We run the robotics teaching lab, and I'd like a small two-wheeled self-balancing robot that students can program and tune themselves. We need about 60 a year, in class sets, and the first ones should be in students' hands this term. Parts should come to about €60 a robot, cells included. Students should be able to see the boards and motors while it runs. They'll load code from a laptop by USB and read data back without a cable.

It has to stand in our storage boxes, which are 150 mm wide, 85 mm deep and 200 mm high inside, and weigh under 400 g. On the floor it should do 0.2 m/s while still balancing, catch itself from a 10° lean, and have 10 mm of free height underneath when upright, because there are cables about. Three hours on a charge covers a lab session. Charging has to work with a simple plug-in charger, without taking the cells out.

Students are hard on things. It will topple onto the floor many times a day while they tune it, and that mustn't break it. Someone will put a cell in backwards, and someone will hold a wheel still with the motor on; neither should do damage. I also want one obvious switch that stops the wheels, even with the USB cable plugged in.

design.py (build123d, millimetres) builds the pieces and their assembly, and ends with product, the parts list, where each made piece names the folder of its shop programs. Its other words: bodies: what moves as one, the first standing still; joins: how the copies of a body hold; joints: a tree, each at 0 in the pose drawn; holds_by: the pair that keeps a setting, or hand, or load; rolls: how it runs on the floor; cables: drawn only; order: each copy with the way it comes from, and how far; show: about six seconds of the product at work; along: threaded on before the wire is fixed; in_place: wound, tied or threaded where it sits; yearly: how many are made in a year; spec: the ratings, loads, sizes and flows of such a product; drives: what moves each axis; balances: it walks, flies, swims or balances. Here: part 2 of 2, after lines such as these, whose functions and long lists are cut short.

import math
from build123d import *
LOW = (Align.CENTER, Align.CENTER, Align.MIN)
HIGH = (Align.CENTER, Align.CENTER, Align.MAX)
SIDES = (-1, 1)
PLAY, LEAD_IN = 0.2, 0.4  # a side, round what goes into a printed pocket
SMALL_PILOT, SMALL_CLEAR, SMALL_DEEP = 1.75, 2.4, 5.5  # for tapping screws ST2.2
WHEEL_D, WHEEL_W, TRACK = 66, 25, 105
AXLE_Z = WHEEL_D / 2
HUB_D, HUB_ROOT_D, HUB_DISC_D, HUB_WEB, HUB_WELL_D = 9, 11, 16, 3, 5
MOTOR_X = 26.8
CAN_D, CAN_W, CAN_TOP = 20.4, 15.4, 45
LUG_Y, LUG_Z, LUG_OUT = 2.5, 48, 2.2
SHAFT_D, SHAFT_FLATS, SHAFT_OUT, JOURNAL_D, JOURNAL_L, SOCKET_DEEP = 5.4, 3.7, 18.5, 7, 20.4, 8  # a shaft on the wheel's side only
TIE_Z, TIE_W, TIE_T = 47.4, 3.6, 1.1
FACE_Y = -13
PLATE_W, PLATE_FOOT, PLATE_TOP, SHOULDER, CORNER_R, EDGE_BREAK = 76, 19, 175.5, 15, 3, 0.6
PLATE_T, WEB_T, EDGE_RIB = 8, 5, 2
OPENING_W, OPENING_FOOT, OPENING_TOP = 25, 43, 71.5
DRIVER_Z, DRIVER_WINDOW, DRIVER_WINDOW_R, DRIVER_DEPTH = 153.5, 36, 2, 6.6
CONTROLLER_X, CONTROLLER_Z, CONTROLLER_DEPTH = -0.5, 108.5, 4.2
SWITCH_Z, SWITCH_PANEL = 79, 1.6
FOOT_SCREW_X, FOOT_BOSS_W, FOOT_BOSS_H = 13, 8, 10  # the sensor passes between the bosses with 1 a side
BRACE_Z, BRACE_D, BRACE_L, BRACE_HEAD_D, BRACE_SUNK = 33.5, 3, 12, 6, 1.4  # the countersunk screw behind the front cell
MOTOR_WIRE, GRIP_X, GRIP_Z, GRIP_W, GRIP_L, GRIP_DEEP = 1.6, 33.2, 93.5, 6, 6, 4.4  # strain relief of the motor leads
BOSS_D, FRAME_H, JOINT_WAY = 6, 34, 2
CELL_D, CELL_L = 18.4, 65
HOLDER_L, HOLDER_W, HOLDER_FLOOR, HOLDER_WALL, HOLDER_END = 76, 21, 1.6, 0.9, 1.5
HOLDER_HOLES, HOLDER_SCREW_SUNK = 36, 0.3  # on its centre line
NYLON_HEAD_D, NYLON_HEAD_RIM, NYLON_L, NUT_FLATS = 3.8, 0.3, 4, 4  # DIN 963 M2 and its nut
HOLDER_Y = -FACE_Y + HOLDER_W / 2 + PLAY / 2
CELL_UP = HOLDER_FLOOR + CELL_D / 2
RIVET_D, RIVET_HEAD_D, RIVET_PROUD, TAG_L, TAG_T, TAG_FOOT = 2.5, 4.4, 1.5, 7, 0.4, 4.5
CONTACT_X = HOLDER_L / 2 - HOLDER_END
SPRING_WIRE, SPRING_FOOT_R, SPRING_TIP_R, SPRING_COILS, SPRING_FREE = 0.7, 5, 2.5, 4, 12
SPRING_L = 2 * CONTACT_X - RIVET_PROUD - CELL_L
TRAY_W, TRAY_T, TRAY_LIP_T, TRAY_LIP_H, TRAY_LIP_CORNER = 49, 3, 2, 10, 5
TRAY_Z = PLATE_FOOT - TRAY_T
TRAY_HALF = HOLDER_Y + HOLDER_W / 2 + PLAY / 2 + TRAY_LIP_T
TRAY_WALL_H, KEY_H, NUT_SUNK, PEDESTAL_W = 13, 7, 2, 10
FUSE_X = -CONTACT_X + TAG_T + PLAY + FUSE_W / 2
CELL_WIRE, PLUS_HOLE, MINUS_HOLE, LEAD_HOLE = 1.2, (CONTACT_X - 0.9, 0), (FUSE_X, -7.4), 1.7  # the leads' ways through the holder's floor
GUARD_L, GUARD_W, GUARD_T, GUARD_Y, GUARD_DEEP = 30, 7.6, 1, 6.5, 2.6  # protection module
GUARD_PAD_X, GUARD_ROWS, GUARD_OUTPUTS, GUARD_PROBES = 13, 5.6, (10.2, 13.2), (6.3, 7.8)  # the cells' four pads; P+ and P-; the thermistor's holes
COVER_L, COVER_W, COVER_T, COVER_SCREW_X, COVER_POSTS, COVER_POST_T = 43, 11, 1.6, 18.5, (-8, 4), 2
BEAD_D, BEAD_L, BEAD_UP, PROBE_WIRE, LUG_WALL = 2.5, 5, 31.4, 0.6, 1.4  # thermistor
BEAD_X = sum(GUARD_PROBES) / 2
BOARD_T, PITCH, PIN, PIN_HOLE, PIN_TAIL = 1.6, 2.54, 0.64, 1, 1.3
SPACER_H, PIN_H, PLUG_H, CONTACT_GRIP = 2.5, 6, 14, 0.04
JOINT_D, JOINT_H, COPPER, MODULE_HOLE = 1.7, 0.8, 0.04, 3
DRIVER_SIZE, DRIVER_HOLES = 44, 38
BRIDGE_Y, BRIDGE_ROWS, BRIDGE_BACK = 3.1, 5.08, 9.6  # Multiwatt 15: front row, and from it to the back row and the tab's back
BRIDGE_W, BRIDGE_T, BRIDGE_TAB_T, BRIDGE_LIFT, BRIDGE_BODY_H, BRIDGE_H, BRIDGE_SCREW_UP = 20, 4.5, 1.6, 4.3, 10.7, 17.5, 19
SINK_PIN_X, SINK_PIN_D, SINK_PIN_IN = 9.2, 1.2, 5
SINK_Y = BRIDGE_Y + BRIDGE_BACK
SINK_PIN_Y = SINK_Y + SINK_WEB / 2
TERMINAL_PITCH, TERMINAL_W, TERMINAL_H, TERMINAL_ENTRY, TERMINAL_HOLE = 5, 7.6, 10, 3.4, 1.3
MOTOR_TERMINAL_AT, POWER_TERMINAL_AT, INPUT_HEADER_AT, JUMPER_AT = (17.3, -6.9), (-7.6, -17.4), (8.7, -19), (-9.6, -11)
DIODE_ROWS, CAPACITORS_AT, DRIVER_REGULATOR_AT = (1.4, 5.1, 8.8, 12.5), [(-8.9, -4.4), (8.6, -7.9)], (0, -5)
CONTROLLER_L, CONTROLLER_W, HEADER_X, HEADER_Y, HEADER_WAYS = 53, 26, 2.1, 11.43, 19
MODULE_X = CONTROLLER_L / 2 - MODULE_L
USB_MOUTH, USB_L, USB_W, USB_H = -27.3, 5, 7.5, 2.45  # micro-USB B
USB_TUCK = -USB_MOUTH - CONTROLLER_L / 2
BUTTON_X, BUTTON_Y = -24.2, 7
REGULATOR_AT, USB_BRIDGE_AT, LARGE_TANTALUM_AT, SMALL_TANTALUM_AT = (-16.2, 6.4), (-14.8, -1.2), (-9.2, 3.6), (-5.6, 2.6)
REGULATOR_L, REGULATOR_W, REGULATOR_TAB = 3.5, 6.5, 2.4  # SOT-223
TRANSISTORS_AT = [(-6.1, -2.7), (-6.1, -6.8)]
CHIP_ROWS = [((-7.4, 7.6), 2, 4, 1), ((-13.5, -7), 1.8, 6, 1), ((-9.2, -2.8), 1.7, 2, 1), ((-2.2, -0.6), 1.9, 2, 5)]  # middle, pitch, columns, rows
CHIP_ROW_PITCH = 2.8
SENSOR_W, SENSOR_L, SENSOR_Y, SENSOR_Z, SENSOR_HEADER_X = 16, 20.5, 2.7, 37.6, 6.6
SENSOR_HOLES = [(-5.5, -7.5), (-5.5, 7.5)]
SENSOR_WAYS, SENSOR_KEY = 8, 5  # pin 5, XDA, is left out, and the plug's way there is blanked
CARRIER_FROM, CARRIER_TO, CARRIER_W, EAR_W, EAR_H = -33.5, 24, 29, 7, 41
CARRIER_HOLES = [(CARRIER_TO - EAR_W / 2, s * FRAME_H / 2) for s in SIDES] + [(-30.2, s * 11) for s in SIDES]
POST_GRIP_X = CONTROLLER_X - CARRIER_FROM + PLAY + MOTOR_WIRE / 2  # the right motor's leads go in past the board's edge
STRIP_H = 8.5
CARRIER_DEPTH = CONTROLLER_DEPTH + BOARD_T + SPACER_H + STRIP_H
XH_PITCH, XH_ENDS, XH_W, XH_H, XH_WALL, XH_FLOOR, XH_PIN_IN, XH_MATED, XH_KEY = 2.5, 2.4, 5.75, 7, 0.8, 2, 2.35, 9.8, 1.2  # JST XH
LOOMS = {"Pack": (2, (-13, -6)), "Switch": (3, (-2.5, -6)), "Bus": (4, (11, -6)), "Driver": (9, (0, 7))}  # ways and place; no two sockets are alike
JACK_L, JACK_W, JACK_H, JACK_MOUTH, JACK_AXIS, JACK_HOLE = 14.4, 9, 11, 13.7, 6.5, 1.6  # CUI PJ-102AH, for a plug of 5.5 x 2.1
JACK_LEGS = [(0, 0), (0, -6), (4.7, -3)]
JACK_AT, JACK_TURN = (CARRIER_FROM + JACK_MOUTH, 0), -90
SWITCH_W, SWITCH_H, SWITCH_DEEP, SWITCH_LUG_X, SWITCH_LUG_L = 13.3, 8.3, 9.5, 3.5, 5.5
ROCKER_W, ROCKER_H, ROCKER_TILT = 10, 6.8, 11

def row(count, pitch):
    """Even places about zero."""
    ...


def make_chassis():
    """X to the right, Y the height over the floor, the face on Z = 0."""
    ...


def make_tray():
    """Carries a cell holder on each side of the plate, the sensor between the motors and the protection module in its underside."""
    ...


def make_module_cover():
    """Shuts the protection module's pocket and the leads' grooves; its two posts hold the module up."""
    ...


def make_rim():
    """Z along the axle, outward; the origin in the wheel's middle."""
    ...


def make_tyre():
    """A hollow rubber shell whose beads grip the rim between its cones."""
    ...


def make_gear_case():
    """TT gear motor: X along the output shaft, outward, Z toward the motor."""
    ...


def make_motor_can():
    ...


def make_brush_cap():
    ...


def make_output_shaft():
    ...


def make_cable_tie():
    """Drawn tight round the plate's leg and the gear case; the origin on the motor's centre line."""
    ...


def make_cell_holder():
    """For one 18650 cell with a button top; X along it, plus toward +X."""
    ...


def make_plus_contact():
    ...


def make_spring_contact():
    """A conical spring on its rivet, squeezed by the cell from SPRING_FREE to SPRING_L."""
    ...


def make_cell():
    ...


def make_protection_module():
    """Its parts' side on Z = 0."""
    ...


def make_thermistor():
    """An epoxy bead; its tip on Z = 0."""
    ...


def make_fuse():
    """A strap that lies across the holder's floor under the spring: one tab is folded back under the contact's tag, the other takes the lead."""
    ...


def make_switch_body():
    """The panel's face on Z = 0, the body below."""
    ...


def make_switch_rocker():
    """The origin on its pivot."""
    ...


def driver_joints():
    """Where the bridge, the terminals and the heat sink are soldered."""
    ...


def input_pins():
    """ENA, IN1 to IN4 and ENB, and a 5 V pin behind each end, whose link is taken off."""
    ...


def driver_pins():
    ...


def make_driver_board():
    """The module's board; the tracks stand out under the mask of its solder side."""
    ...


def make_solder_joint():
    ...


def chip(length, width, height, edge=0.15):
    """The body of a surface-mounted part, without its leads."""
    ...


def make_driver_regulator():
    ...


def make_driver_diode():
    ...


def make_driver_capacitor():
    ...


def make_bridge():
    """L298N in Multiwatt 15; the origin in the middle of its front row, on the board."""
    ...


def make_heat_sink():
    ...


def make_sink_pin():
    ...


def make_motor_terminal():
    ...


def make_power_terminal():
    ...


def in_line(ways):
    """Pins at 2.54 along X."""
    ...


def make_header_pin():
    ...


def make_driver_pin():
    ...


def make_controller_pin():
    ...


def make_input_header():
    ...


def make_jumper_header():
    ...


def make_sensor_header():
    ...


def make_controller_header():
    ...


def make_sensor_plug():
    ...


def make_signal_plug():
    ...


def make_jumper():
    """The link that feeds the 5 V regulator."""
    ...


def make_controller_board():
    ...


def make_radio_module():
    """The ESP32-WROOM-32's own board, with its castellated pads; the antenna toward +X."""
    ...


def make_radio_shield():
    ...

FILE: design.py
def make_usb_socket():
    """Micro-USB B, 6.9 x 1.85 inside; its mouth on X = 0."""
    with BuildPart() as socket:
        with BuildSketch(Plane.YZ) as shell:
            Rectangle(USB_W, USB_H, align=(Align.CENTER, Align.MIN))
            chamfer(shell.vertices().group_by(Axis.Y)[0], 0.9)
        extrude(amount=USB_L)
        with BuildSketch(Plane.YZ):
            offset(shell.sketch_local, -0.3)
            with Locations((0, 1.55)):
                Rectangle(5, 0.6, mode=Mode.SUBTRACT)
        extrude(amount=3.5, mode=Mode.SUBTRACT)
    return socket.part


def make_controller_regulator():
    return chip(REGULATOR_L, REGULATOR_W, 1.7)  # AMS1117


def make_regulator_tab():
    """The origin in the regulator's middle."""
    with BuildPart() as tab:
        with Locations((REGULATOR_L / 2, 0)):
            Box(REGULATOR_TAB, 3.4, 0.8, align=(Align.MIN, Align.CENTER, Align.MIN))
    return tab.part


def make_usb_bridge():
    return chip(5, 5, 0.9)  # CP2102


def make_large_tantalum():
    return chip(2.8, 3.5, 1.9)


def make_small_tantalum():
    return chip(1.8, 3.2, 1.6)


def make_transistor():
    return chip(1.3, 2.9, 1)


def make_chip_part():
    """A 0603 resistor, capacitor or lamp between its two joints."""
    with BuildPart() as part:
        Box(0.8, 1.6, 0.45, align=LOW)
        with Locations([(0, y) for y in row(2, 1.6)]):
            Box(1.1, 0.7, 0.55, align=LOW)
    return part.part


def make_controller_button():
    with BuildPart() as button:
        Box(3, 4, 1.5, align=LOW)
        Cylinder(0.9, 2, align=LOW)
    return button.part


def make_sensor_board():
    with BuildPart() as board:
        Box(SENSOR_W, SENSOR_L, BOARD_T, align=LOW)
        with Locations(SENSOR_HOLES):
            Hole(MODULE_HOLE / 2)
        with Locations([(SENSOR_HEADER_X, y) for y in row(SENSOR_WAYS, PITCH)]):
            Hole(PIN_HOLE / 2)
    return board.part


def make_sensor_chip():
    return chip(4, 4, 0.9)  # MPU-6050


def carrier_outline():
    """A T: its ears reach the rails' ends and tie them together."""
    with BuildSketch() as outline:
        with Locations((CARRIER_TO, 0)):
            Rectangle(CARRIER_TO - CARRIER_FROM, CARRIER_W, align=(Align.MAX, Align.CENTER))
            Rectangle(EAR_W, EAR_H, align=(Align.MAX, Align.CENTER))
        fillet(outline.vertices(), 2)
    return outline.sketch


def make_carrier_board():
    """Brings every loom to the controller by a keyed socket, measures the drives' current and takes the charger's plug."""
    outline = carrier_outline()
    with BuildPart() as board:
        extrude(outline, BOARD_T)
        with Locations(CARRIER_HOLES):
            Hole(SMALL_CLEAR / 2)
        with Locations([(x - HEADER_X, s * HEADER_Y) for s in SIDES for x in row(HEADER_WAYS, PITCH)]
                       + [(at[0] + x, at[1]) for ways, at in LOOMS.values() for x in row(ways, XH_PITCH)]):
            Hole(PIN_HOLE / 2)
        with Locations(Location(JACK_AT, JACK_TURN)):
            with Locations(JACK_LEGS):
                Hole(JACK_HOLE / 2)
    return board.part


def make_socket_strip():
    """Takes one row of the controller's pins; it stands on Z = 0."""
    pins = in_line(HEADER_WAYS)
    with BuildPart() as strip:
        Box(HEADER_WAYS * PITCH, PITCH, STRIP_H, align=LOW)
        with Locations(pins):
            Box(PIN, 0.4, BOARD_T + PIN_TAIL, align=HIGH)
        with Locations([(x, y, STRIP_H) for x, y in pins]):
            Box(PIN - CONTACT_GRIP, PIN, PIN_H + 0.5, align=HIGH, mode=Mode.SUBTRACT)
            Box(1.2, 1.2, LEAD_IN, align=HIGH, mode=Mode.SUBTRACT)
    return strip.part


def loom_socket(loom):
    """JST XH header; two slots in one wall take the plug's keys. The origin in the middle of its pins, on the board."""
    ways, middle = LOOMS[loom][0], XH_PIN_IN - XH_W / 2
    length, pins = ways * XH_PITCH + XH_ENDS, row(ways, XH_PITCH)
    with BuildPart() as socket:
        with Locations((0, middle, 0)):
            Box(length, XH_W, XH_H, align=LOW)
        with Locations((0, middle, XH_FLOOR)):
            Box(length - 2 * XH_WALL, XH_W - 2 * XH_WALL, XH_H, align=LOW, mode=Mode.SUBTRACT)
        chamfer(socket.faces().sort_by(Axis.Z)[-1].inner_wires()[0].edges(), 0.3)
        with Locations([(x, XH_PIN_IN, XH_FLOOR + 1) for x in (pins[0], pins[-1])]):
            Box(XH_KEY + PLAY, 2 * XH_WALL, XH_H, align=LOW, mode=Mode.SUBTRACT)
        with Locations([(x, 0, -BOARD_T - PIN_TAIL) for x in pins]):
            Box(PIN, PIN, BOARD_T + PIN_TAIL + XH_H - 1, align=LOW)
    return socket.part


def loom_plug(loom):
    """JST XH housing, with the origin of its socket."""
    ways, middle = LOOMS[loom][0], XH_PIN_IN - XH_W / 2
    length, pins = ways * XH_PITCH + XH_ENDS, row(ways, XH_PITCH)
    with BuildPart() as housing:
        with Locations((0, middle, XH_FLOOR)):
            Box(length - 2 * XH_WALL - PLAY, XH_W - 2 * XH_WALL - PLAY, XH_MATED - XH_FLOOR, align=LOW)
        chamfer(housing.edges().group_by(Axis.Z)[0], 0.3)
        with Locations((0, middle, XH_MATED)):
            Box(length, XH_W, XH_WALL, align=HIGH)
        with Locations([(x, XH_PIN_IN, XH_MATED) for x in (pins[0], pins[-1])]):
            Box(XH_KEY, XH_WALL + PLAY, XH_MATED - XH_FLOOR - 1.5, align=(Align.CENTER, Align.MAX, Align.MAX))
        with Locations([(x, 0, XH_FLOOR) for x in pins]):
            Box(PIN - CONTACT_GRIP, PIN, XH_H - XH_FLOOR, align=LOW, mode=Mode.SUBTRACT)
        with Locations([(x, 0, XH_MATED) for x in pins]):
            Box(1.8, 1.8, 2, align=HIGH, mode=Mode.SUBTRACT)
    return housing.part


def make_pack_socket():
    return loom_socket("Pack")


def make_switch_socket():
    return loom_socket("Switch")


def make_bus_socket():
    return loom_socket("Bus")


def make_driver_socket():
    return loom_socket("Driver")


def make_pack_plug():
    return loom_plug("Pack")


def make_switch_plug():
    return loom_plug("Switch")


def make_bus_plug():
    return loom_plug("Bus")


def make_driver_plug():
    return loom_plug("Driver")


def make_charge_socket():
    """The origin on its first leg, the mouth toward -Y."""
    with BuildPart() as jack:
        with BuildSketch(Plane.XZ.offset(JACK_MOUTH)):
            Rectangle(JACK_W, JACK_AXIS, align=(Align.CENTER, Align.MIN))
            with Locations((0, JACK_AXIS)):
                Circle(JACK_H - JACK_AXIS - 0.5)
        extrude(amount=-JACK_L)
        with Locations((0, -JACK_MOUTH, 0)):
            Box(JACK_W, 3.5, JACK_H, align=(Align.CENTER, Align.MIN, Align.MIN))
        with BuildSketch(Plane.XZ.offset(JACK_MOUTH)):
            with Locations((0, JACK_AXIS)):
                Circle(6.5 / 2)
                Circle(2 / 2, mode=Mode.SUBTRACT)
        extrude(amount=-9, mode=Mode.SUBTRACT)
        with Locations([(x, y, 1) for x, y in JACK_LEGS]):
            Box(1, 1, 1 + BOARD_T + PIN_TAIL, align=HIGH)
    return jack.part


def pan_screw(d, length, head_d, head_h, point):
    """The origin under the head, the shank toward -Z."""
    with BuildPart() as screw:
        with BuildSketch(Plane.XZ):
            Polygon((0, -length), (0.2 if point > 1 else d / 2 - point, -length), (d / 2, point - length), (d / 2, 0), (head_d / 2, 0),
                    (head_d / 2, 0.55 * head_h), (head_d / 3, head_h), (0, head_h), align=None)
        revolve(axis=Axis.Z)
        with Locations((0, 0, head_h)):
            with PolarLocations(0, 2, angular_range=180):
                Box(head_d / 2, d / 5, head_h / 2, align=HIGH, mode=Mode.SUBTRACT)
    return screw.part


def make_board_screw():
    return pan_screw(2.2, 6.5, 4.2, 1.8, 1.76)


def make_wheel_screw():
    return pan_screw(2.2, 9.5, 4.2, 1.8, 1.76)


def make_tray_screw():
    return pan_screw(2.9, 9.5, 5.5, 2.4, 2.32)


def make_sink_screw():
    return pan_screw(3, 5, 5.6, 2.4, 0.36)


def make_brace_screw():
    """The origin on top of its head."""
    shank, head = BRACE_D / 2, BRACE_HEAD_D / 2
    with BuildPart() as screw:
        with BuildSketch(Plane.XZ):
            Polygon((0, -BRACE_L), (0.1, -BRACE_L), (shank, 1.2 * BRACE_D - BRACE_L), (shank, shank - head), (head, 0), (0, 0), align=None)
        revolve(axis=Axis.Z)
        with PolarLocations(0, 2, angular_range=180):
            Box(head, 0.6, 1.2, align=HIGH, mode=Mode.SUBTRACT)
    return screw.part


def make_holder_screw():
    """Of nylon, so that no metal lies under the cell's sleeve; the cell keeps it from backing out."""
    head = NYLON_HEAD_D / 2
    with BuildPart() as screw:
        with BuildSketch(Plane.XZ):
            Polygon((0, -NYLON_L), (1, -NYLON_L), (1, 1 - head - NYLON_HEAD_RIM), (head, -NYLON_HEAD_RIM), (head, 0), (0, 0), align=None)
        revolve(axis=Axis.Z)
        Box(NYLON_HEAD_D + 1, 0.5, 0.5, align=HIGH, mode=Mode.SUBTRACT)
    return screw.part


def make_holder_nut():
    with BuildPart() as nut:
        with BuildSketch():
            RegularPolygon(NUT_FLATS / 2, 6, major_radius=False)
            Circle(1, mode=Mode.SUBTRACT)
        extrude(amount=1.6)
    return nut.part


# Where the groups stand; of two, the first is the left or the front one
FACING, BACKWARD, FLIPPED = Rot(90, 0, 0), Rot(90, 0, 0) * Rot(0, 180, 0), Rot(180, 0, 0)
PLATE = Pos(0, FACE_Y, 0) * FACING
MOTORS = [Rot(0, 0, turn) * Pos(MOTOR_X, 0, AXLE_Z) for turn in (180, 0)]
WHEELS = [Rot(0, 0, turn) * Pos(TRACK / 2, 0, AXLE_Z) * Rot(0, 90, 0) for turn in (180, 0)]
HOLDERS = [Rot(0, 0, turn) * Pos(0, -HOLDER_Y, PLATE_FOOT) for turn in (0, 180)]
MINUS_END, PLUS_END = Pos(-CONTACT_X, 0, CELL_UP) * Rot(0, 90, 0), Rot(0, 0, 180) * Pos(-CONTACT_X, 0, CELL_UP) * Rot(0, 90, 0)
GUARD_Z, BEAD_Y = TRAY_Z + GUARD_DEEP - GUARD_T, HOLDER_Y - CELL_D / 2
SWITCH = Pos(0, FACE_Y, SWITCH_Z) * FACING
DRIVER = Pos(0, FACE_Y + DRIVER_DEPTH, DRIVER_Z) * BACKWARD
ON_DRIVER = DRIVER * Pos(0, 0, BOARD_T)
MOTOR_TERMINALS = [ON_DRIVER * Pos(s * MOTOR_TERMINAL_AT[0], MOTOR_TERMINAL_AT[1]) * Rot(0, 0, s * 90) for s in (1, -1)]
POWER_TERMINAL, INPUT_HEADER = ON_DRIVER * Pos(*POWER_TERMINAL_AT), ON_DRIVER * Pos(*INPUT_HEADER_AT)
CONTROLLER = Pos(CONTROLLER_X, FACE_Y + CONTROLLER_DEPTH + BOARD_T, CONTROLLER_Z) * FACING
ON_CONTROLLER = CONTROLLER * Pos(0, 0, BOARD_T)
HEADERS = [CONTROLLER * Pos(HEADER_X, s * HEADER_Y) * Rot(0, 180, 0) for s in (1, -1)]
CHIP_PARTS = [(at[0] + x, at[1] + y) for at, pitch, columns, rows in CHIP_ROWS for x in row(columns, pitch) for y in row(rows, CHIP_ROW_PITCH)]
CARRIER = Pos(CONTROLLER_X, FACE_Y + CARRIER_DEPTH, CONTROLLER_Z) * BACKWARD
ON_CARRIER = CARRIER * Pos(0, 0, BOARD_T)
SOCKETS = {loom: ON_CARRIER * Pos(*at) for loom, (_, at) in LOOMS.items()}
SENSOR = Pos(0, SENSOR_Y, SENSOR_Z)
SENSOR_HEADER = SENSOR * Pos(SENSOR_HEADER_X, 0, BOARD_T) * Rot(0, 0, 90)
SENSOR_PINS = [x for n, x in enumerate(row(SENSOR_WAYS, PITCH), 1) if n != SENSOR_KEY]
JUMPER_HEADER = ON_DRIVER * Pos(*JUMPER_AT)
PLUG_INPUTS, PLUG_SENSOR = INPUT_HEADER * Pos(0, 0, SPACER_H), SENSOR_HEADER * Pos((SENSOR_KEY - SENSOR_WAYS) * PITCH / 2, 0, SPACER_H)

if __name__ == "__main__":
    gear_case, motor_can, brush_cap, output_shaft = make_gear_case(), make_motor_can(), make_brush_cap(), make_output_shaft()
    rim, tyre, cable_tie = make_rim(), make_tyre(), make_cable_tie()
    cell_holder, plus_contact, spring_contact, cell = make_cell_holder(), make_plus_contact(), make_spring_contact(), make_cell()
    fuse, motor_terminal, sink_pin, solder_joint = make_fuse(), make_motor_terminal(), make_sink_pin(), make_solder_joint()
    driver_pin, driver_diode, driver_capacitor = make_driver_pin(), make_driver_diode(), make_driver_capacitor()
    controller_header, controller_pin, controller_button = make_controller_header(), make_controller_pin(), make_controller_button()
    transistor, chip_part, header_pin, socket_strip = make_transistor(), make_chip_part(), make_header_pin(), make_socket_strip()
    board_screw, wheel_screw, tray_screw = make_board_screw(), make_wheel_screw(), make_tray_screw()
    holder_screw, holder_nut = make_holder_screw(), make_holder_nut()
    assembly = Compound(children=[
        PLATE * make_chassis(),  # Chassis-1
        Pos(0, 0, TRAY_Z) * make_tray(),  # Tray-1
        *[Pos(s * FOOT_SCREW_X, FACE_Y + PLATE_T / 2, TRAY_Z) * FLIPPED * tray_screw for s in SIDES],  # Tray screw
        PLATE * Pos(0, BRACE_Z, -BRACE_SUNK) * make_brace_screw(),  # Brace screw-1
        *[place * gear_case for place in MOTORS],  # Gear case
        *[place * motor_can for place in MOTORS],  # Motor can
        *[place * brush_cap for place in MOTORS],  # Brush cap
        *[place * output_shaft for place in MOTORS],  # Output shaft
        *[Pos(s * MOTOR_X, 0, TIE_Z) * Rot(0, 90 - 90 * s, 0) * cable_tie for s in SIDES],  # Cable tie
        *[place * rim for place in WHEELS],  # Rim
        *[place * tyre for place in WHEELS],  # Tyre
        *[place * Pos(SHAFT_OUT + HUB_WEB, 0, 0) * Rot(0, 90, 0) * wheel_screw for place in MOTORS],  # Wheel screw
        *[place * cell_holder for place in HOLDERS],  # Cell holder
        *[place * PLUS_END * plus_contact for place in HOLDERS],  # Plus contact
        *[place * MINUS_END * spring_contact for place in HOLDERS],  # Spring contact
        *[place * MINUS_END * Pos(0, 0, SPRING_L) * cell for place in HOLDERS],  # Cell
        *[place * Pos(x, 0, HOLDER_FLOOR - HOLDER_SCREW_SUNK) * holder_screw for place in HOLDERS for x in row(2, HOLDER_HOLES)],  # Holder screw
        *[place * Pos(x, 0, NUT_SUNK - TRAY_T) * FLIPPED * holder_nut for place in HOLDERS for x in row(2, HOLDER_HOLES)],  # Holder nut
        *[place * Pos(FUSE_X, 0, HOLDER_FLOOR) * fuse for place in HOLDERS],  # Fuse
        Pos(0, GUARD_Y, GUARD_Z) * FLIPPED * make_protection_module(),  # Protection module-1
        Pos(BEAD_X, BEAD_Y, BEAD_UP) * Rot(-90, 0, 0) * make_thermistor(),  # Thermistor-1
        Pos(0, GUARD_Y, TRAY_Z) * make_module_cover(),  # Module cover-1
        SWITCH * make_switch_body(),  # Switch body-1
        SWITCH * Rot(0, ROCKER_TILT, 0) * make_switch_rocker(),  # Switch rocker-1
        DRIVER * make_driver_board(),  # Driver board-1
        ON_DRIVER * Pos(0, BRIDGE_Y) * make_bridge(),  # Bridge-1
        ON_DRIVER * Pos(0, SINK_Y) * make_heat_sink(),  # Heat sink-1
        *[DRIVER * Pos(s * SINK_PIN_X, SINK_PIN_Y) * sink_pin for s in SIDES],  # Sink pin
        ON_DRIVER * Pos(0, SINK_Y - BRIDGE_TAB_T, BRIDGE_SCREW_UP) * FACING * make_sink_screw(),  # Sink screw-1
        *[place * motor_terminal for place in MOTOR_TERMINALS],  # Motor terminal
        POWER_TERMINAL * make_power_terminal(),  # Power terminal-1
        INPUT_HEADER * make_input_header(),  # Input header-1
        JUMPER_HEADER * make_jumper_header(),  # Jumper header-1
        JUMPER_HEADER * Pos(0, 0, SPACER_H) * make_jumper(),  # Jumper-1
        *[ON_DRIVER * Pos(x, y) * driver_pin for x, y in driver_pins()],  # Driver pin
        *[DRIVER * Pos(x, y) * FLIPPED * solder_joint for x, y in driver_joints()],  # Solder joint
        ON_DRIVER * Pos(*DRIVER_REGULATOR_AT) * make_driver_regulator(),  # Driver regulator-1
        *[ON_DRIVER * Pos(x, y) * driver_capacitor for x, y in CAPACITORS_AT],  # Driver capacitor
        *[ON_DRIVER * Pos(s * MOTOR_TERMINAL_AT[0], y) * driver_diode for s in SIDES for y in DIODE_ROWS],  # Driver diode
        CONTROLLER * make_controller_board(),  # Controller board-1
        ON_CONTROLLER * Pos(MODULE_X, 0) * make_radio_module(),  # Radio module-1
        ON_CONTROLLER * Pos(MODULE_X, 0) * make_radio_shield(),  # Radio shield-1
        ON_CONTROLLER * Pos(USB_MOUTH, 0) * make_usb_socket(),  # USB socket-1
        ON_CONTROLLER * Pos(*REGULATOR_AT) * make_controller_regulator(),  # Controller regulator-1
        ON_CONTROLLER * Pos(*REGULATOR_AT) * make_regulator_tab(),  # Regulator tab-1
        ON_CONTROLLER * Pos(*USB_BRIDGE_AT) * make_usb_bridge(),  # USB bridge-1
        ON_CONTROLLER * Pos(*LARGE_TANTALUM_AT) * make_large_tantalum(),  # Large tantalum-1
        ON_CONTROLLER * Pos(*SMALL_TANTALUM_AT) * make_small_tantalum(),  # Small tantalum-1
        *[ON_CONTROLLER * Pos(x, y) * transistor for x, y in TRANSISTORS_AT],  # Transistor
        *[ON_CONTROLLER * Pos(x, y) * chip_part for x, y in CHIP_PARTS],  # Chip part
        *[ON_CONTROLLER * Pos(BUTTON_X, s * BUTTON_Y) * controller_button for s in SIDES],  # Controller button
        *[place * controller_header for place in HEADERS],  # Controller header
        *[place * Pos(x, 0) * controller_pin for place in HEADERS for x in row(HEADER_WAYS, PITCH)],  # Controller pin
        CARRIER * make_carrier_board(),  # Carrier board-1
        *[CARRIER * Pos(-HEADER_X, s * HEADER_Y) * FLIPPED * socket_strip for s in (1, -1)],  # Socket strip
        SOCKETS["Pack"] * make_pack_socket(),  # Pack socket-1
        SOCKETS["Switch"] * make_switch_socket(),  # Switch socket-1
        SOCKETS["Bus"] * make_bus_socket(),  # Bus socket-1
        SOCKETS["Driver"] * make_driver_socket(),  # Driver socket-1
        ON_CARRIER * Location(JACK_AT, JACK_TURN) * make_charge_socket(),  # Charge socket-1
        SENSOR * make_sensor_board(),  # Sensor board-1
        SENSOR * Pos(0, 0, BOARD_T) * make_sensor_chip(),  # Sensor chip-1
        SENSOR_HEADER * make_sensor_header(),  # Sensor header-1
        *[SENSOR_HEADER * Pos(x, 0) * header_pin for x in SENSOR_PINS],  # Header pin
        *[ON_DRIVER * Pos(x, y) * board_screw for x in row(2, DRIVER_HOLES) for y in row(2, DRIVER_HOLES)],  # Board screw
        *[ON_CARRIER * Pos(x, y) * board_screw for x, y in CARRIER_HOLES],  # Board screw
        *[SENSOR * Pos(x, y, BOARD_T) * board_screw for x, y in SENSOR_HOLES],  # Board screw
        *[Pos(s * COVER_SCREW_X, GUARD_Y, TRAY_Z - COVER_T) * FLIPPED * board_screw for s in SIDES],  # Board screw
        SOCKETS["Pack"] * make_pack_plug(),  # Pack plug-1
        SOCKETS["Switch"] * make_switch_plug(),  # Switch plug-1
        SOCKETS["Bus"] * make_bus_plug(),  # Bus plug-1
        SOCKETS["Driver"] * make_driver_plug(),  # Driver plug-1
        PLUG_INPUTS * make_signal_plug(),  # Signal plug-1
        PLUG_SENSOR * make_sensor_plug(),  # Sensor plug-1
    ])

RATED_TORQUE, STALL_TORQUE, WHEEL_RPM = 0.03, 0.08, 200  # at 6 V; through the bridge the motors get about 6 V from a full pack and 4.5 V from a spent one
GEAR_MOTOR = f"TT gear motor 6 V, 1.2 A stalled, gearbox 48:1, {WHEEL_RPM} rpm, single shaft"
WHEEL = f"TT wheel {WHEEL_D} x {WHEEL_W} with tyre"
HOLDER = f"polarised 18650 cell holder, its spring {SPRING_FREE} long when free"
ROCKER_SWITCH = "KCD11 rocker switch 3 A"
DRIVER_MODULE = f"L298N motor driver module {DRIVER_SIZE} x {DRIVER_SIZE}, 2 x 2 A, with heat sink"
CONTROLLER_MODULE = "ESP32-WROOM-32 development module, 38-way, 5 V"
SENSOR_MODULE = "GY-521 sensor module with MPU-6050, 3.3 V"
PIN_STRIP = "breakaway pin header 2.54 mm"
PIECES = {
    "Chassis": {"folder": "chassis", "material": "PETG", "finish": "#1e1e20 plastic"},
    "Tray": {"folder": "tray", "material": "PETG", "finish": "#1e1e20 plastic"},
    "Module cover": {"folder": "module_cover", "material": "PETG", "finish": "#1e1e20 plastic"},
    "Carrier board": {"folder": "carrier_board", "material": "FR4", "finish": "black plastic"},
    "Rim": {"bought": WHEEL, "material": "ABS", "finish": "#f2d20c plastic", "grams": 9},
    "Tyre": {"bought": WHEEL, "material": "rubber NR", "finish": "black rubber", "grams": 19},
    "Gear case": {"bought": GEAR_MOTOR, "material": "ABS", "finish": "#e6c010 plastic", "grams": 11},
    "Motor can": {"bought": GEAR_MOTOR, "material": "steel", "finish": "zinc steel", "grams": 15},
    "Brush cap": {"bought": GEAR_MOTOR, "material": "PA6", "finish": "black plastic", "grams": 1.5},
    "Output shaft": {"bought": GEAR_MOTOR, "material": "acetal (POM)", "finish": "white plastic", "grams": 1.5},
    "Cable tie": {"bought": "cable tie 3.6 x 150", "material": "PA6", "finish": "#d5dde2 plastic", "grams": 0.5, "flexible": True},
    "Cell holder": {"bought": HOLDER, "material": "PP", "finish": "#242426 plastic", "grams": 6},
    "Plus contact": {"bought": HOLDER, "material": "brass", "finish": "brass", "grams": 0.6},
    "Spring contact": {"bought": HOLDER, "material": "spring steel", "finish": "nickel", "grams": 1},
    "Cell": {"bought": "CELL 18650", "finish": "#0a78f0 plastic", "grams": 45},
    "Fuse": {"bought": "resettable strap fuse 15 V, holds 2.6 A, trips at 5.2 A, Bourns MF-LR260", "material": "nickel", "finish": "nickel", "grams": 0.3},
    "Protection module": {"bought": "2S lithium protection and balancing module 7.4 V 4 A with thermistor input", "material": "FR4", "finish": "green plastic", "grams": 1},
    "Thermistor": {"bought": "NTC thermistor 10 k, epoxy bead on leads", "material": "epoxy", "finish": "black plastic", "grams": 0.1},
    "Switch body": {"bought": ROCKER_SWITCH, "material": "PA6", "finish": "#26282c plastic", "grams": 1.6},
    "Switch rocker": {"bought": ROCKER_SWITCH, "material": "PA6", "finish": "#26282c plastic", "grams": 0.4},
    "Driver board": {"bought": DRIVER_MODULE, "material": "FR4", "finish": "#d0202a plastic", "grams": 6},
    "Bridge": {"bought": DRIVER_MODULE, "material": "epoxy", "finish": "black plastic", "grams": 5},
    "Heat sink": {"bought": DRIVER_MODULE, "material": "aluminium 6063-T6", "finish": "black anodised aluminium", "grams": 10},
    "Sink pin": {"bought": DRIVER_MODULE, "material": "brass", "finish": "tin", "grams": 0.06},
    "Sink screw": {"bought": DRIVER_MODULE, "material": "steel", "finish": "zinc steel", "grams": 0.6},
    "Motor terminal": {"bought": DRIVER_MODULE, "material": "PA6", "finish": "#1f6fd0 plastic", "grams": 1.5},
    "Power terminal": {"bought": DRIVER_MODULE, "material": "PA6", "finish": "#1f6fd0 plastic", "grams": 2.2},
    "Input header": {"bought": DRIVER_MODULE, "material": "PBT", "finish": "black plastic", "grams": 0.16},
    "Jumper header": {"bought": DRIVER_MODULE, "material": "PBT", "finish": "black plastic", "grams": 0.04},
    "Jumper": {"bought": DRIVER_MODULE, "material": "PBT", "finish": "black plastic", "grams": 0.15},
    "Driver pin": {"bought": DRIVER_MODULE, "material": "brass", "finish": "tin", "grams": 0.04},
    "Solder joint": {"bought": DRIVER_MODULE, "material": "tin", "finish": "tin", "grams": 0.01},
    "Driver regulator": {"bought": DRIVER_MODULE, "material": "epoxy", "finish": "black plastic", "grams": 0.3},
    "Driver capacitor": {"bought": DRIVER_MODULE, "material": "aluminium", "finish": "aluminium", "grams": 0.4},
    "Driver diode": {"bought": DRIVER_MODULE, "material": "epoxy", "finish": "black plastic", "grams": 0.06},
    "Controller board": {"bought": CONTROLLER_MODULE, "material": "FR4", "finish": "black plastic", "grams": 4.4},
    "Radio module": {"bought": CONTROLLER_MODULE, "material": "FR4", "finish": "#15161a plastic", "grams": 1.2},
    "Radio shield": {"bought": CONTROLLER_MODULE, "material": "nickel silver", "finish": "nickel", "grams": 1.2},
    "USB socket": {"bought": CONTROLLER_MODULE, "material": "stainless steel", "finish": "nickel", "grams": 0.3},
    "Controller regulator": {"bought": CONTROLLER_MODULE, "material": "epoxy", "finish": "#2a2a2c plastic", "grams": 0.1},
    "Regulator tab": {"bought": CONTROLLER_MODULE, "material": "copper", "finish": "tin", "grams": 0.03},
    "USB bridge": {"bought": CONTROLLER_MODULE, "material": "epoxy", "finish": "#4a4844 plastic", "grams": 0.06},
    "Large tantalum": {"bought": CONTROLLER_MODULE, "material": "epoxy", "finish": "#f0b030 plastic", "grams": 0.06},
    "Small tantalum": {"bought": CONTROLLER_MODULE, "material": "epoxy", "finish": "#f0b030 plastic", "grams": 0.03},
    "Transistor": {"bought": CONTROLLER_MODULE, "material": "epoxy", "finish": "#2a2a2c plastic", "grams": 0.01},
    "Chip part": {"bought": CONTROLLER_MODULE, "material": "ceramic", "finish": "tin", "grams": 0.004},
    "Controller button": {"bought": CONTROLLER_MODULE, "material": "stainless steel", "finish": "nickel", "grams": 0.05},
    "Controller header": {"bought": CONTROLLER_MODULE, "material": "PBT", "finish": "black plastic", "grams": 0.38},
    "Controller pin": {"bought": CONTROLLER_MODULE, "material": "brass", "finish": "tin", "grams": 0.04},
    "Sensor board": {"bought": SENSOR_MODULE, "material": "FR4", "finish": "blue plastic", "grams": 1.1},
    "Sensor chip": {"bought": SENSOR_MODULE, "material": "epoxy", "finish": "black plastic", "grams": 0.04},
    "Sensor header": {"bought": PIN_STRIP, "material": "PBT", "finish": "black plastic", "grams": 0.16},
    "Header pin": {"bought": PIN_STRIP, "material": "brass", "finish": "tin", "grams": 0.04},
    "Socket strip": {"bought": f"socket strip 2.54 mm {HEADER_WAYS}-way", "material": "PBT", "finish": "black plastic", "grams": 1.5},
    **{f"{loom} socket": {"bought": f"socket JST B{ways}B-XH-A, 3 A", "material": "PA6", "finish": "white plastic", "grams": round(0.1 * ways + 0.05, 2)}
       for loom, (ways, _) in LOOMS.items()},
    **{f"{loom} plug": {"bought": f"keyed crimp plug JST XHP-{ways}, 3 A", "material": "PA6", "finish": "white plastic", "grams": round(0.1 * ways, 2)}
       for loom, (ways, _) in LOOMS.items()},
    "Charge socket": {"bought": "DC socket 5.5 x 2.1 for a board, CUI PJ-102AH", "material": "PBT", "finish": "black plastic", "grams": 1.4},
    "Signal plug": {"bought": "crimp plug 2.54 mm 2 x 6-way, keyed by four blanking pegs", "material": "PA6", "finish": "black plastic", "grams": 1.4},
    "Sensor plug": {"bought": "crimp plug 2.54 mm 5-way, keyed by a blanking peg", "material": "PA6", "finish": "black plastic", "grams": 0.7},
    "Board screw": {"bought": "TAPPING 2.2x6.5"},
    "Wheel screw": {"bought": "TAPPING 2.2x9.5"},
    "Tray screw": {"bought": "TAPPING 2.9x9.5"},
    "Brace screw": {"bought": f"WOOD {BRACE_D}x{BRACE_L}"},
    "Holder screw": {"bought": "nylon countersunk screw DIN 963 M2 x 4", "material": "PA6", "finish": "white plastic", "grams": 0.02,
                     "threads": [{"male": True, "d": 2, "pitch": 0.4, "from": [0, 0, 1 - NYLON_HEAD_D / 2 - NYLON_HEAD_RIM], "to": [0, 0, -NYLON_L]}]},
    "Holder nut": {"bought": "ISO4032 M2"},
}

UP, DOWN, LEFT, RIGHT, FRONT, BACK = (0, 0, 1), (0, 0, -1), (-1, 0, 0), (1, 0, 0), (0, -1, 0), (0, 1, 0)
POWER_WIRE, SIGNAL_WIRE, BEND_R = 1.6, 1.3, 6  # 22 and 26 AWG


def spot(place, x=0, y=0, z=0):
    return Vector(*(round(v, 2) for v in (place * Pos(x, y, z)).position))


def crimp(place, ways, way):
    """Where a wire sits in a 2.54 plug."""
    return spot(place, row(ways, PITCH)[way], 0, PLUG_H - 2)


def clamp(place, ways, way):
    """Where a wire sits in a screw terminal."""
    return spot(place, row(ways, TERMINAL_PITCH)[way], 0, TERMINAL_ENTRY)


def wire(d, colour, *way):
    return {"d": d, "finish": f"{colour} plastic", "through": [["body", [round(v, 2) for v in point], list(heading)] for point, heading in way]}


def into_carrier(loom, way, rising=1):
    """The last bend of a wire that rises (1) or falls (-1) behind the carrier board and turns into its plug."""
    end = spot(SOCKETS[loom], row(LOOMS[loom][0], XH_PITCH)[way], 0, XH_MATED - 2)
    return (end + Vector(0, 2 + BEND_R, -rising * BEND_R), (0, 0, rising)), (end + Vector(0, 2, 0), FRONT), (end, FRONT)

def cell_lead(holder, pole, colour, *way):
    """From a holder's plus tag or its fuse through its floor, and along a groove under the tray to the protection module; solid 24 AWG, which keeps its bends clear of the floor."""
    hole, top = (PLUS_HOLE, CELL_UP - TAG_L + 1) if pole > 0 else (MINUS_HOLE, HOLDER_FLOOR)
    start, out = spot(holder, *hole, top), spot(holder, *hole)
    s = math.copysign(1, start.X)
    pad_y, pad_z = GUARD_Y + math.copysign(GUARD_ROWS / 2, start.Y), GUARD_Z - CELL_WIRE / 2
    return wire(CELL_WIRE, colour, (start, DOWN), (out, DOWN), *way, *[((s * x, pad_y, pad_z), (-s, 0, 0)) for x in (COVER_L / 2, GUARD_PAD_X)])


def probe_lead(x):
    """From the protection module up to the thermistor."""
    end = Vector(BEAD_X + math.copysign(0.4, x - BEAD_X), BEAD_Y - BEAD_L, BEAD_UP)
    return wire(PROBE_WIRE, BLACK, ((x, GUARD_Y, GUARD_Z + GUARD_T), UP), ((x, GUARD_Y, BEAD_UP - (end.Y - GUARD_Y)), UP), (end, BACK))


def pack_lead(way, colour, x, top):
    """From the protection module up past the opening to the carrier board."""
    return wire(POWER_WIRE, colour, ((x, GUARD_Y, GUARD_Z + GUARD_T), UP), ((x, GUARD_Y, SENSOR_Z), UP), ((top, GUARD_Y, OPENING_TOP), (0, 0.3, 1)),
                *into_carrier("Pack", way))


def switch_lead(way, side):
    lug = spot(SWITCH, side * SWITCH_LUG_X, 0, -SWITCH_DEEP - SWITCH_LUG_L)
    bend = into_carrier("Switch", way)
    return wire(POWER_WIRE, RED, (lug, (0, 1, 1.5)), ((bend[0][0].X, 13, 89.5), (0, 1, 0.3)), *bend)


def supply_lead(way, colour):
    """From the driver's supply terminal over the frame's upper rail to the carrier board."""
    start = clamp(POWER_TERMINAL, 3, way)
    mouth, bend = start - Vector(0, 0, TERMINAL_W / 2 - 0.8), into_carrier("Driver", way, -1)
    level = mouth + Vector(0, BEND_R, -BEND_R)
    return wire(POWER_WIRE, colour, (start, DOWN), (mouth, DOWN), (level, BACK), ((bend[1][0].X, bend[1][0].Y, level.Z), BACK), *bend)


def motor_lead(side, way, colour, x, y):
    """From the driver's side terminal down the plate's back and through its grip to a lug of the motor."""
    s = SIDES[side]
    lug = (s * (MOTOR_X + CAN_W / 2 + 1.4), math.copysign(LUG_Y, y), AXLE_Z + LUG_Z)
    entry = clamp(MOTOR_TERMINALS[side], 2, way)
    laid = FACE_Y + CARRIER_DEPTH - GRIP_DEEP + 0.1 + MOTOR_WIRE * (0.5 if y < 0 else 1.55)
    if s < 0:
        down = [((s * x, y, 136.5), DOWN), ((s * x, y, 107), DOWN), *[((s * GRIP_X, laid, GRIP_Z + z), DOWN) for z in row(2, -GRIP_L)]]
    else:
        down = [((x, y, 138), (0.3, 0, -1)), *[((POST_GRIP_X, laid, CONTROLLER_Z + z), DOWN) for z in row(2, -FRAME_H)]]
    return wire(MOTOR_WIRE, colour, (entry, (s, 0, 0)), ((s * DRIVER_SIZE / 2, entry.Y, entry.Z), (s, 0, 0)), *down, (lug, (s * 0.1, math.copysign(0.3, y), -1)))


def signal_lead(way, colour):
    """A loop from the driver's input header to the carrier board."""
    start, bend = crimp(PLUG_INPUTS, 6, way), into_carrier("Driver", way + 3, -1)
    return wire(SIGNAL_WIRE, colour, (start, BACK), (start + Vector(0, 3, 0), BACK), *bend)


def sensor_lead(way, colour, x, y):
    """From the sensor up past the opening to the carrier board."""
    start = crimp(PLUG_SENSOR, SENSOR_KEY, way)
    return wire(SIGNAL_WIRE, colour, (start, UP), (start + Vector(0, 0, 2.5), UP), ((x, y, 71), (-0.12 * (way + 1), 0.7, 1)), *into_carrier("Bus", way))


RED, BLACK, PINK, BROWN, ORANGE, YELLOW, GREEN, BLUE, WHITE = "#c8201e", "#141414", "#d8185a", "#4a2418", "#e8701c", "#e8c020", "#128a50", "#2050c0", "#e8e8e8"

# Rails
#   Pack, 7.4 V, 0.6 A mean and 2.7 A with both motors stalled: two cells in series, each with a resettable fuse on its minus tag, ahead of every lead;
#     protection module, with a thermistor on the rear cell; pack plug J1, rocker switch on J2, shunt, driver plug J3, the driver's terminal 12V.
#     It works from 8.4 down to 7 V, where the 5 V rail begins to sag.
#   Charging, 8.4 V, 1 A: a plug-top lithium charger in J5 reaches the protection module through a diode, ahead of the switch, so the cells stay in.
#     It also wakes the module after new cells are fitted.
#   5 V, 0.25 A: 78M05 on the driver, for the bridge's logic and, by J3 and a diode, for the controller. The diode keeps USB power out of the driver.
#   3.3 V, 0.25 A: AMS1117 on the controller, for the ESP32, the shunt's amplifier and, by J4, the sensor (4 mA).
# Loads and inputs
#   Left motor: bridge B (2 A), two wires. Right motor: bridge A, two wires. 1.2 A each when stalled; no brakes or encoders.
#   Bridge inputs ENA, IN1 to IN4, ENB: IO32, 33, 25, 26, 27, 13, six wires of J3; ENA and ENB are pulled low. MPU-6050: I2C on IO22 and IO21, four wires of J4.
#   Drive current, 1 V an ampere: IO34. Over 1.1 A for 2 s, which one stalled motor passes even on a spent pack, or past 25 degrees of lean, the bridge is switched off.
#   Pack voltage: IO35.
#   Stop: the rocker switch, which is on as drawn, opens the driver's only supply, and with it both drives, with or without USB or the charger.
CABLES = [
    cell_lead(HOLDERS[0], -1, BLACK, ((-33.4, -26, 12.6), (0, 1, -0.25)), ((-33.4, -12, 12.2), (0, 1, 0)), ((-28, 3.5, 14.5), (1, 0.15, 0.45))),
    cell_lead(HOLDERS[1], 1, RED, ((-34.6, 18.6, 12.4), (0.35, -1, -0.3)), ((-28, 9.5, 14.5), (1, -0.15, 0.45))),
    cell_lead(HOLDERS[1], -1, BLACK, ((33.4, 26, 12.6), (0, -1, -0.25)), ((28, 9.5, 14.5), (-1, -0.15, 0.45))),
    cell_lead(HOLDERS[0], 1, RED, ((35.6, -18.6, 12.6), (0, 1, -0.25)), ((35.6, -9, 12.2), (0, 1, 0)), ((28, 3.5, 14.5), (-1, 0.15, 0.45))),
    *[probe_lead(x) for x in GUARD_PROBES],
    pack_lead(0, BLACK, GUARD_OUTPUTS[1], 15.4), pack_lead(1, RED, GUARD_OUTPUTS[0], 13.6),
    switch_lead(0, 1), switch_lead(2, -1),
    *[supply_lead(way, colour) for way, colour in enumerate((RED, BLACK, ORANGE))],
    motor_lead(0, 0, PINK, 29.4, -0.5), motor_lead(0, 1, BLACK, 32.7, 2.5), motor_lead(1, 1, PINK, 29.4, -0.5), motor_lead(1, 0, BLACK, 32.7, 2.5),
    *[signal_lead(way, colour) for way, colour in enumerate((BROWN, ORANGE, YELLOW, GREEN, BLUE, WHITE))],
    sensor_lead(0, YELLOW, 6, 1.5), sensor_lead(1, ORANGE, 5.2, 4), sensor_lead(2, BROWN, 4.2, 6.5), sensor_lead(3, GREEN, 3.3, 9),
]


def copies(piece, *numbers):
    return [f"{piece}-{n}" for n in numbers]


def counted(pieces):
    """All copies of pieces that are given with their counts."""
    return [f"{piece}-{n + 1}" for piece, count in pieces.items() for n in range(count)]


def put(names, way, travel=30):
    return {"put": names, "from": list(way), "travel": travel}


def motor_unit(n):
    return [f"{piece}-{n}" for piece in ("Gear case", "Motor can", "Brush cap", "Output shaft")]


def holder_unit(n):
    return [f"{piece}-{n}" for piece in ("Cell holder", "Plus contact", "Spring contact")]


WHEEL_SIDES = {1: ("left wheel", LEFT), 2: ("right wheel", RIGHT)}
DRIVER_UNIT = counted({"Driver board": 1, "Bridge": 1, "Heat sink": 1, "Sink pin": 2, "Sink screw": 1, "Motor terminal": 2, "Power terminal": 1, "Input header": 1,
                       "Jumper header": 1, "Jumper": 1, "Driver pin": len(driver_pins()), "Solder joint": len(driver_joints()), "Driver regulator": 1,
                       "Driver capacitor": len(CAPACITORS_AT), "Driver diode": 2 * len(DIODE_ROWS)})
CONTROLLER_UNIT = counted({"Controller board": 1, "Radio module": 1, "Radio shield": 1, "USB socket": 1, "Controller regulator": 1, "Regulator tab": 1, "USB bridge": 1,
                           "Large tantalum": 1, "Small tantalum": 1, "Transistor": len(TRANSISTORS_AT), "Chip part": len(CHIP_PARTS), "Controller button": 2,
                           "Controller header": 2, "Controller pin": 2 * HEADER_WAYS})
SENSOR_STRIP = counted({"Header pin": len(SENSOR_PINS)})
CARRIER_SOCKETS = [*(f"{loom} socket-1" for loom in LOOMS), "Charge socket-1"]

product = {
    "name": "Two-wheeled self-balancing robot",
    "yearly": 60,
    "pieces": PIECES,
    "bodies": {"body": ["Chassis-1"],
               **{name: [f"{piece}-{n}" for piece in ("Output shaft", "Rim", "Tyre", "Wheel screw")] for n, (name, _) in WHEEL_SIDES.items()},
               "rocker": ["Switch rocker-1"]},
    "joins": [
        *[[socket, "Carrier board-1", "solder"] for socket in CARRIER_SOCKETS + copies("Socket strip", 1, 2)],
        *[[pin, "Sensor board-1", "solder"] for pin in SENSOR_STRIP],
        *[[f"Fuse-{n}", f"Spring contact-{n}", "solder"] for n in (1, 2)],
        # spring contacts
        *[[f"Socket strip-{n // HEADER_WAYS + 1}", f"Controller pin-{n + 1}", "press"] for n in range(2 * HEADER_WAYS)],
        *[["Signal plug-1", pin, "press"] for pin in counted({"Driver pin": len(input_pins())})],
        *[["Sensor plug-1", pin, "press"] for pin in SENSOR_STRIP[:SENSOR_KEY - 1]],
        *[[f"{loom} plug-1", f"{loom} socket-1", "press"] for loom in LOOMS],
        *[[f"Rim-{n}", f"Output shaft-{n}", "press"] for n in (1, 2)],
        *[[f"Cable tie-{n}", held, "tie"] for n in (1, 2) for held in (f"Gear case-{n}", "Chassis-1")],
        *[[f"Cell-{n}", f"Cell holder-{n}", "snap"] for n in (1, 2)],
        ["Switch body-1", "Chassis-1", "snap"],
        ["Thermistor-1", "Tray-1", "glue"],  # its tip meets the rear cell in a dab of thermal paste
    ],
    "joints": [
        *[{"name": name, "type": "hinge", "on": "body", "moves": name, "at": [out[0] * MOTOR_X, 0, AXLE_Z], "axis": [1, 0, 0]} for name, out in WHEEL_SIDES.values()],
        {"name": "switch", "type": "hinge", "on": "body", "moves": "rocker", "at": [0, FACE_Y, SWITCH_Z], "axis": [0, 0, -1], "range": [0, 2 * ROCKER_TILT],
         "holds_by": ["Switch body-1", "Switch rocker-1"]},
    ],
    "drives": [{"joint": name, "by": [f"Gear case-{n}", f"Output shaft-{n}"], "rated": RATED_TORQUE, "peak": STALL_TORQUE, "speed": 6 * WHEEL_RPM, "brake": False}
               for n, (name, _) in WHEEL_SIDES.items()],
    "balances": True,
    "rolls": {"along": [0, -1, 0], "wheels": [[name, f"Tyre-{n}"] for n, (name, _) in WHEEL_SIDES.items()]},
    "cables": CABLES,
    "order": [
        {"group": "carrier", "steps": [{"put": ["Carrier board-1"]}, put(CARRIER_SOCKETS, BACK, 10), put(copies("Socket strip", 1, 2), FRONT, 10)]},
        {"group": "sensor", "steps": [{"put": ["Sensor board-1", "Sensor chip-1"]}, put(["Sensor header-1", *SENSOR_STRIP], UP, 10)]},
        *[{"group": f"holder {n}", "steps": [{"put": holder_unit(n)}, {"put": [f"Fuse-{n}"], "path": [[s * FUSE_X, 0, 0], [0, 0, 25]]}]} for n, s in enumerate(SIDES, 1)],
        # the protection module gets its leads while it hangs below the tray, and is then laid in its pocket
        {"group": "tray", "steps": [{"put": ["Tray-1"]}, put(["@holder 1"], UP), put(["@holder 2"], UP),
                                    put(copies("Holder nut", 1, 2, 3, 4), DOWN, 10), put(copies("Holder screw", 1, 2, 3, 4), UP),
                                    {"put": ["Thermistor-1"], "path": [[0, -6, 0], [0, 0, 15]]},
                                    put(["Protection module-1"], DOWN, 10), put(["Module cover-1"], DOWN, 10), put(copies("Board screw", 11, 12), DOWN, 15),
                                    put(["@sensor"], UP, 15), put(copies("Board screw", 9, 10), UP, 15)]},
        {"put": ["Chassis-1"]},
        put(["Switch body-1", "Switch rocker-1"], FRONT, 20),
        {"put": CONTROLLER_UNIT, "path": [[USB_TUCK, 0, 0], [0, 20, 0]]},
        put(DRIVER_UNIT, BACK, 15), put(copies("Board screw", 1, 2, 3, 4), BACK),
        put(motor_unit(1), BACK), put(motor_unit(2), BACK),
        {"put": copies("Cable tie", 1, 2), "in_place": "tied"},
        put(["@carrier"], BACK, 15), put(copies("Board screw", 5, 6, 7, 8), BACK, 15),
        put(["@tray"], DOWN, 40), put(["Brace screw-1"], FRONT), put(copies("Tray screw", 1, 2), DOWN, 15),
        put(["Sensor plug-1"], UP, 8), put(["Signal plug-1", *(f"{loom} plug-1" for loom in LOOMS)], BACK, 15),
        *[step for n, (_, out) in WHEEL_SIDES.items() for step in (put([f"Rim-{n}", f"Tyre-{n}"], out, 15), put([f"Wheel screw-{n}"], out))],
        put(["Cell-1"], UP, 25), {"put": ["Cell-2"], "path": [[0, 0, 20], [0, 25, 0]]},
    ],
    "show": [{"move": {"switch": 2 * ROCKER_TILT}, "seconds": 0.3}, {"move": {"switch": 0}, "light": True, "seconds": 0.3},
             *[{"move": {"roll": catch}, "seconds": 0.4} for catch in (20, -12, 5)],
             {"move": {"roll": 260}, "seconds": 1.8}, {"move": {"roll": -25}, "seconds": 2}, {"move": {"roll": 0}, "seconds": 0.5}],
    "spec": {"size": [TRACK + WHEEL_W, 2 * TRAY_HALF, PLATE_TOP], "grams": 340,
             "volts": 7.4, "watts": 4.5, "run_hours": 3,
             "loads": [{"joint": name, "newton_metres": STALL_TORQUE} for name, _ in WHEEL_SIDES.values()]
             + [{"on": f"Cell holder-{n}", "newtons": 30, "way": list(DOWN)} for n in (1, 2)]  # a thumb that snaps a cell in
             + [{"on": "Chassis-1", "newtons": 22, "way": list(BACK), "at": [0, FACE_Y, PLATE_TOP - 2]}]},  # the floor's blow when it topples
}
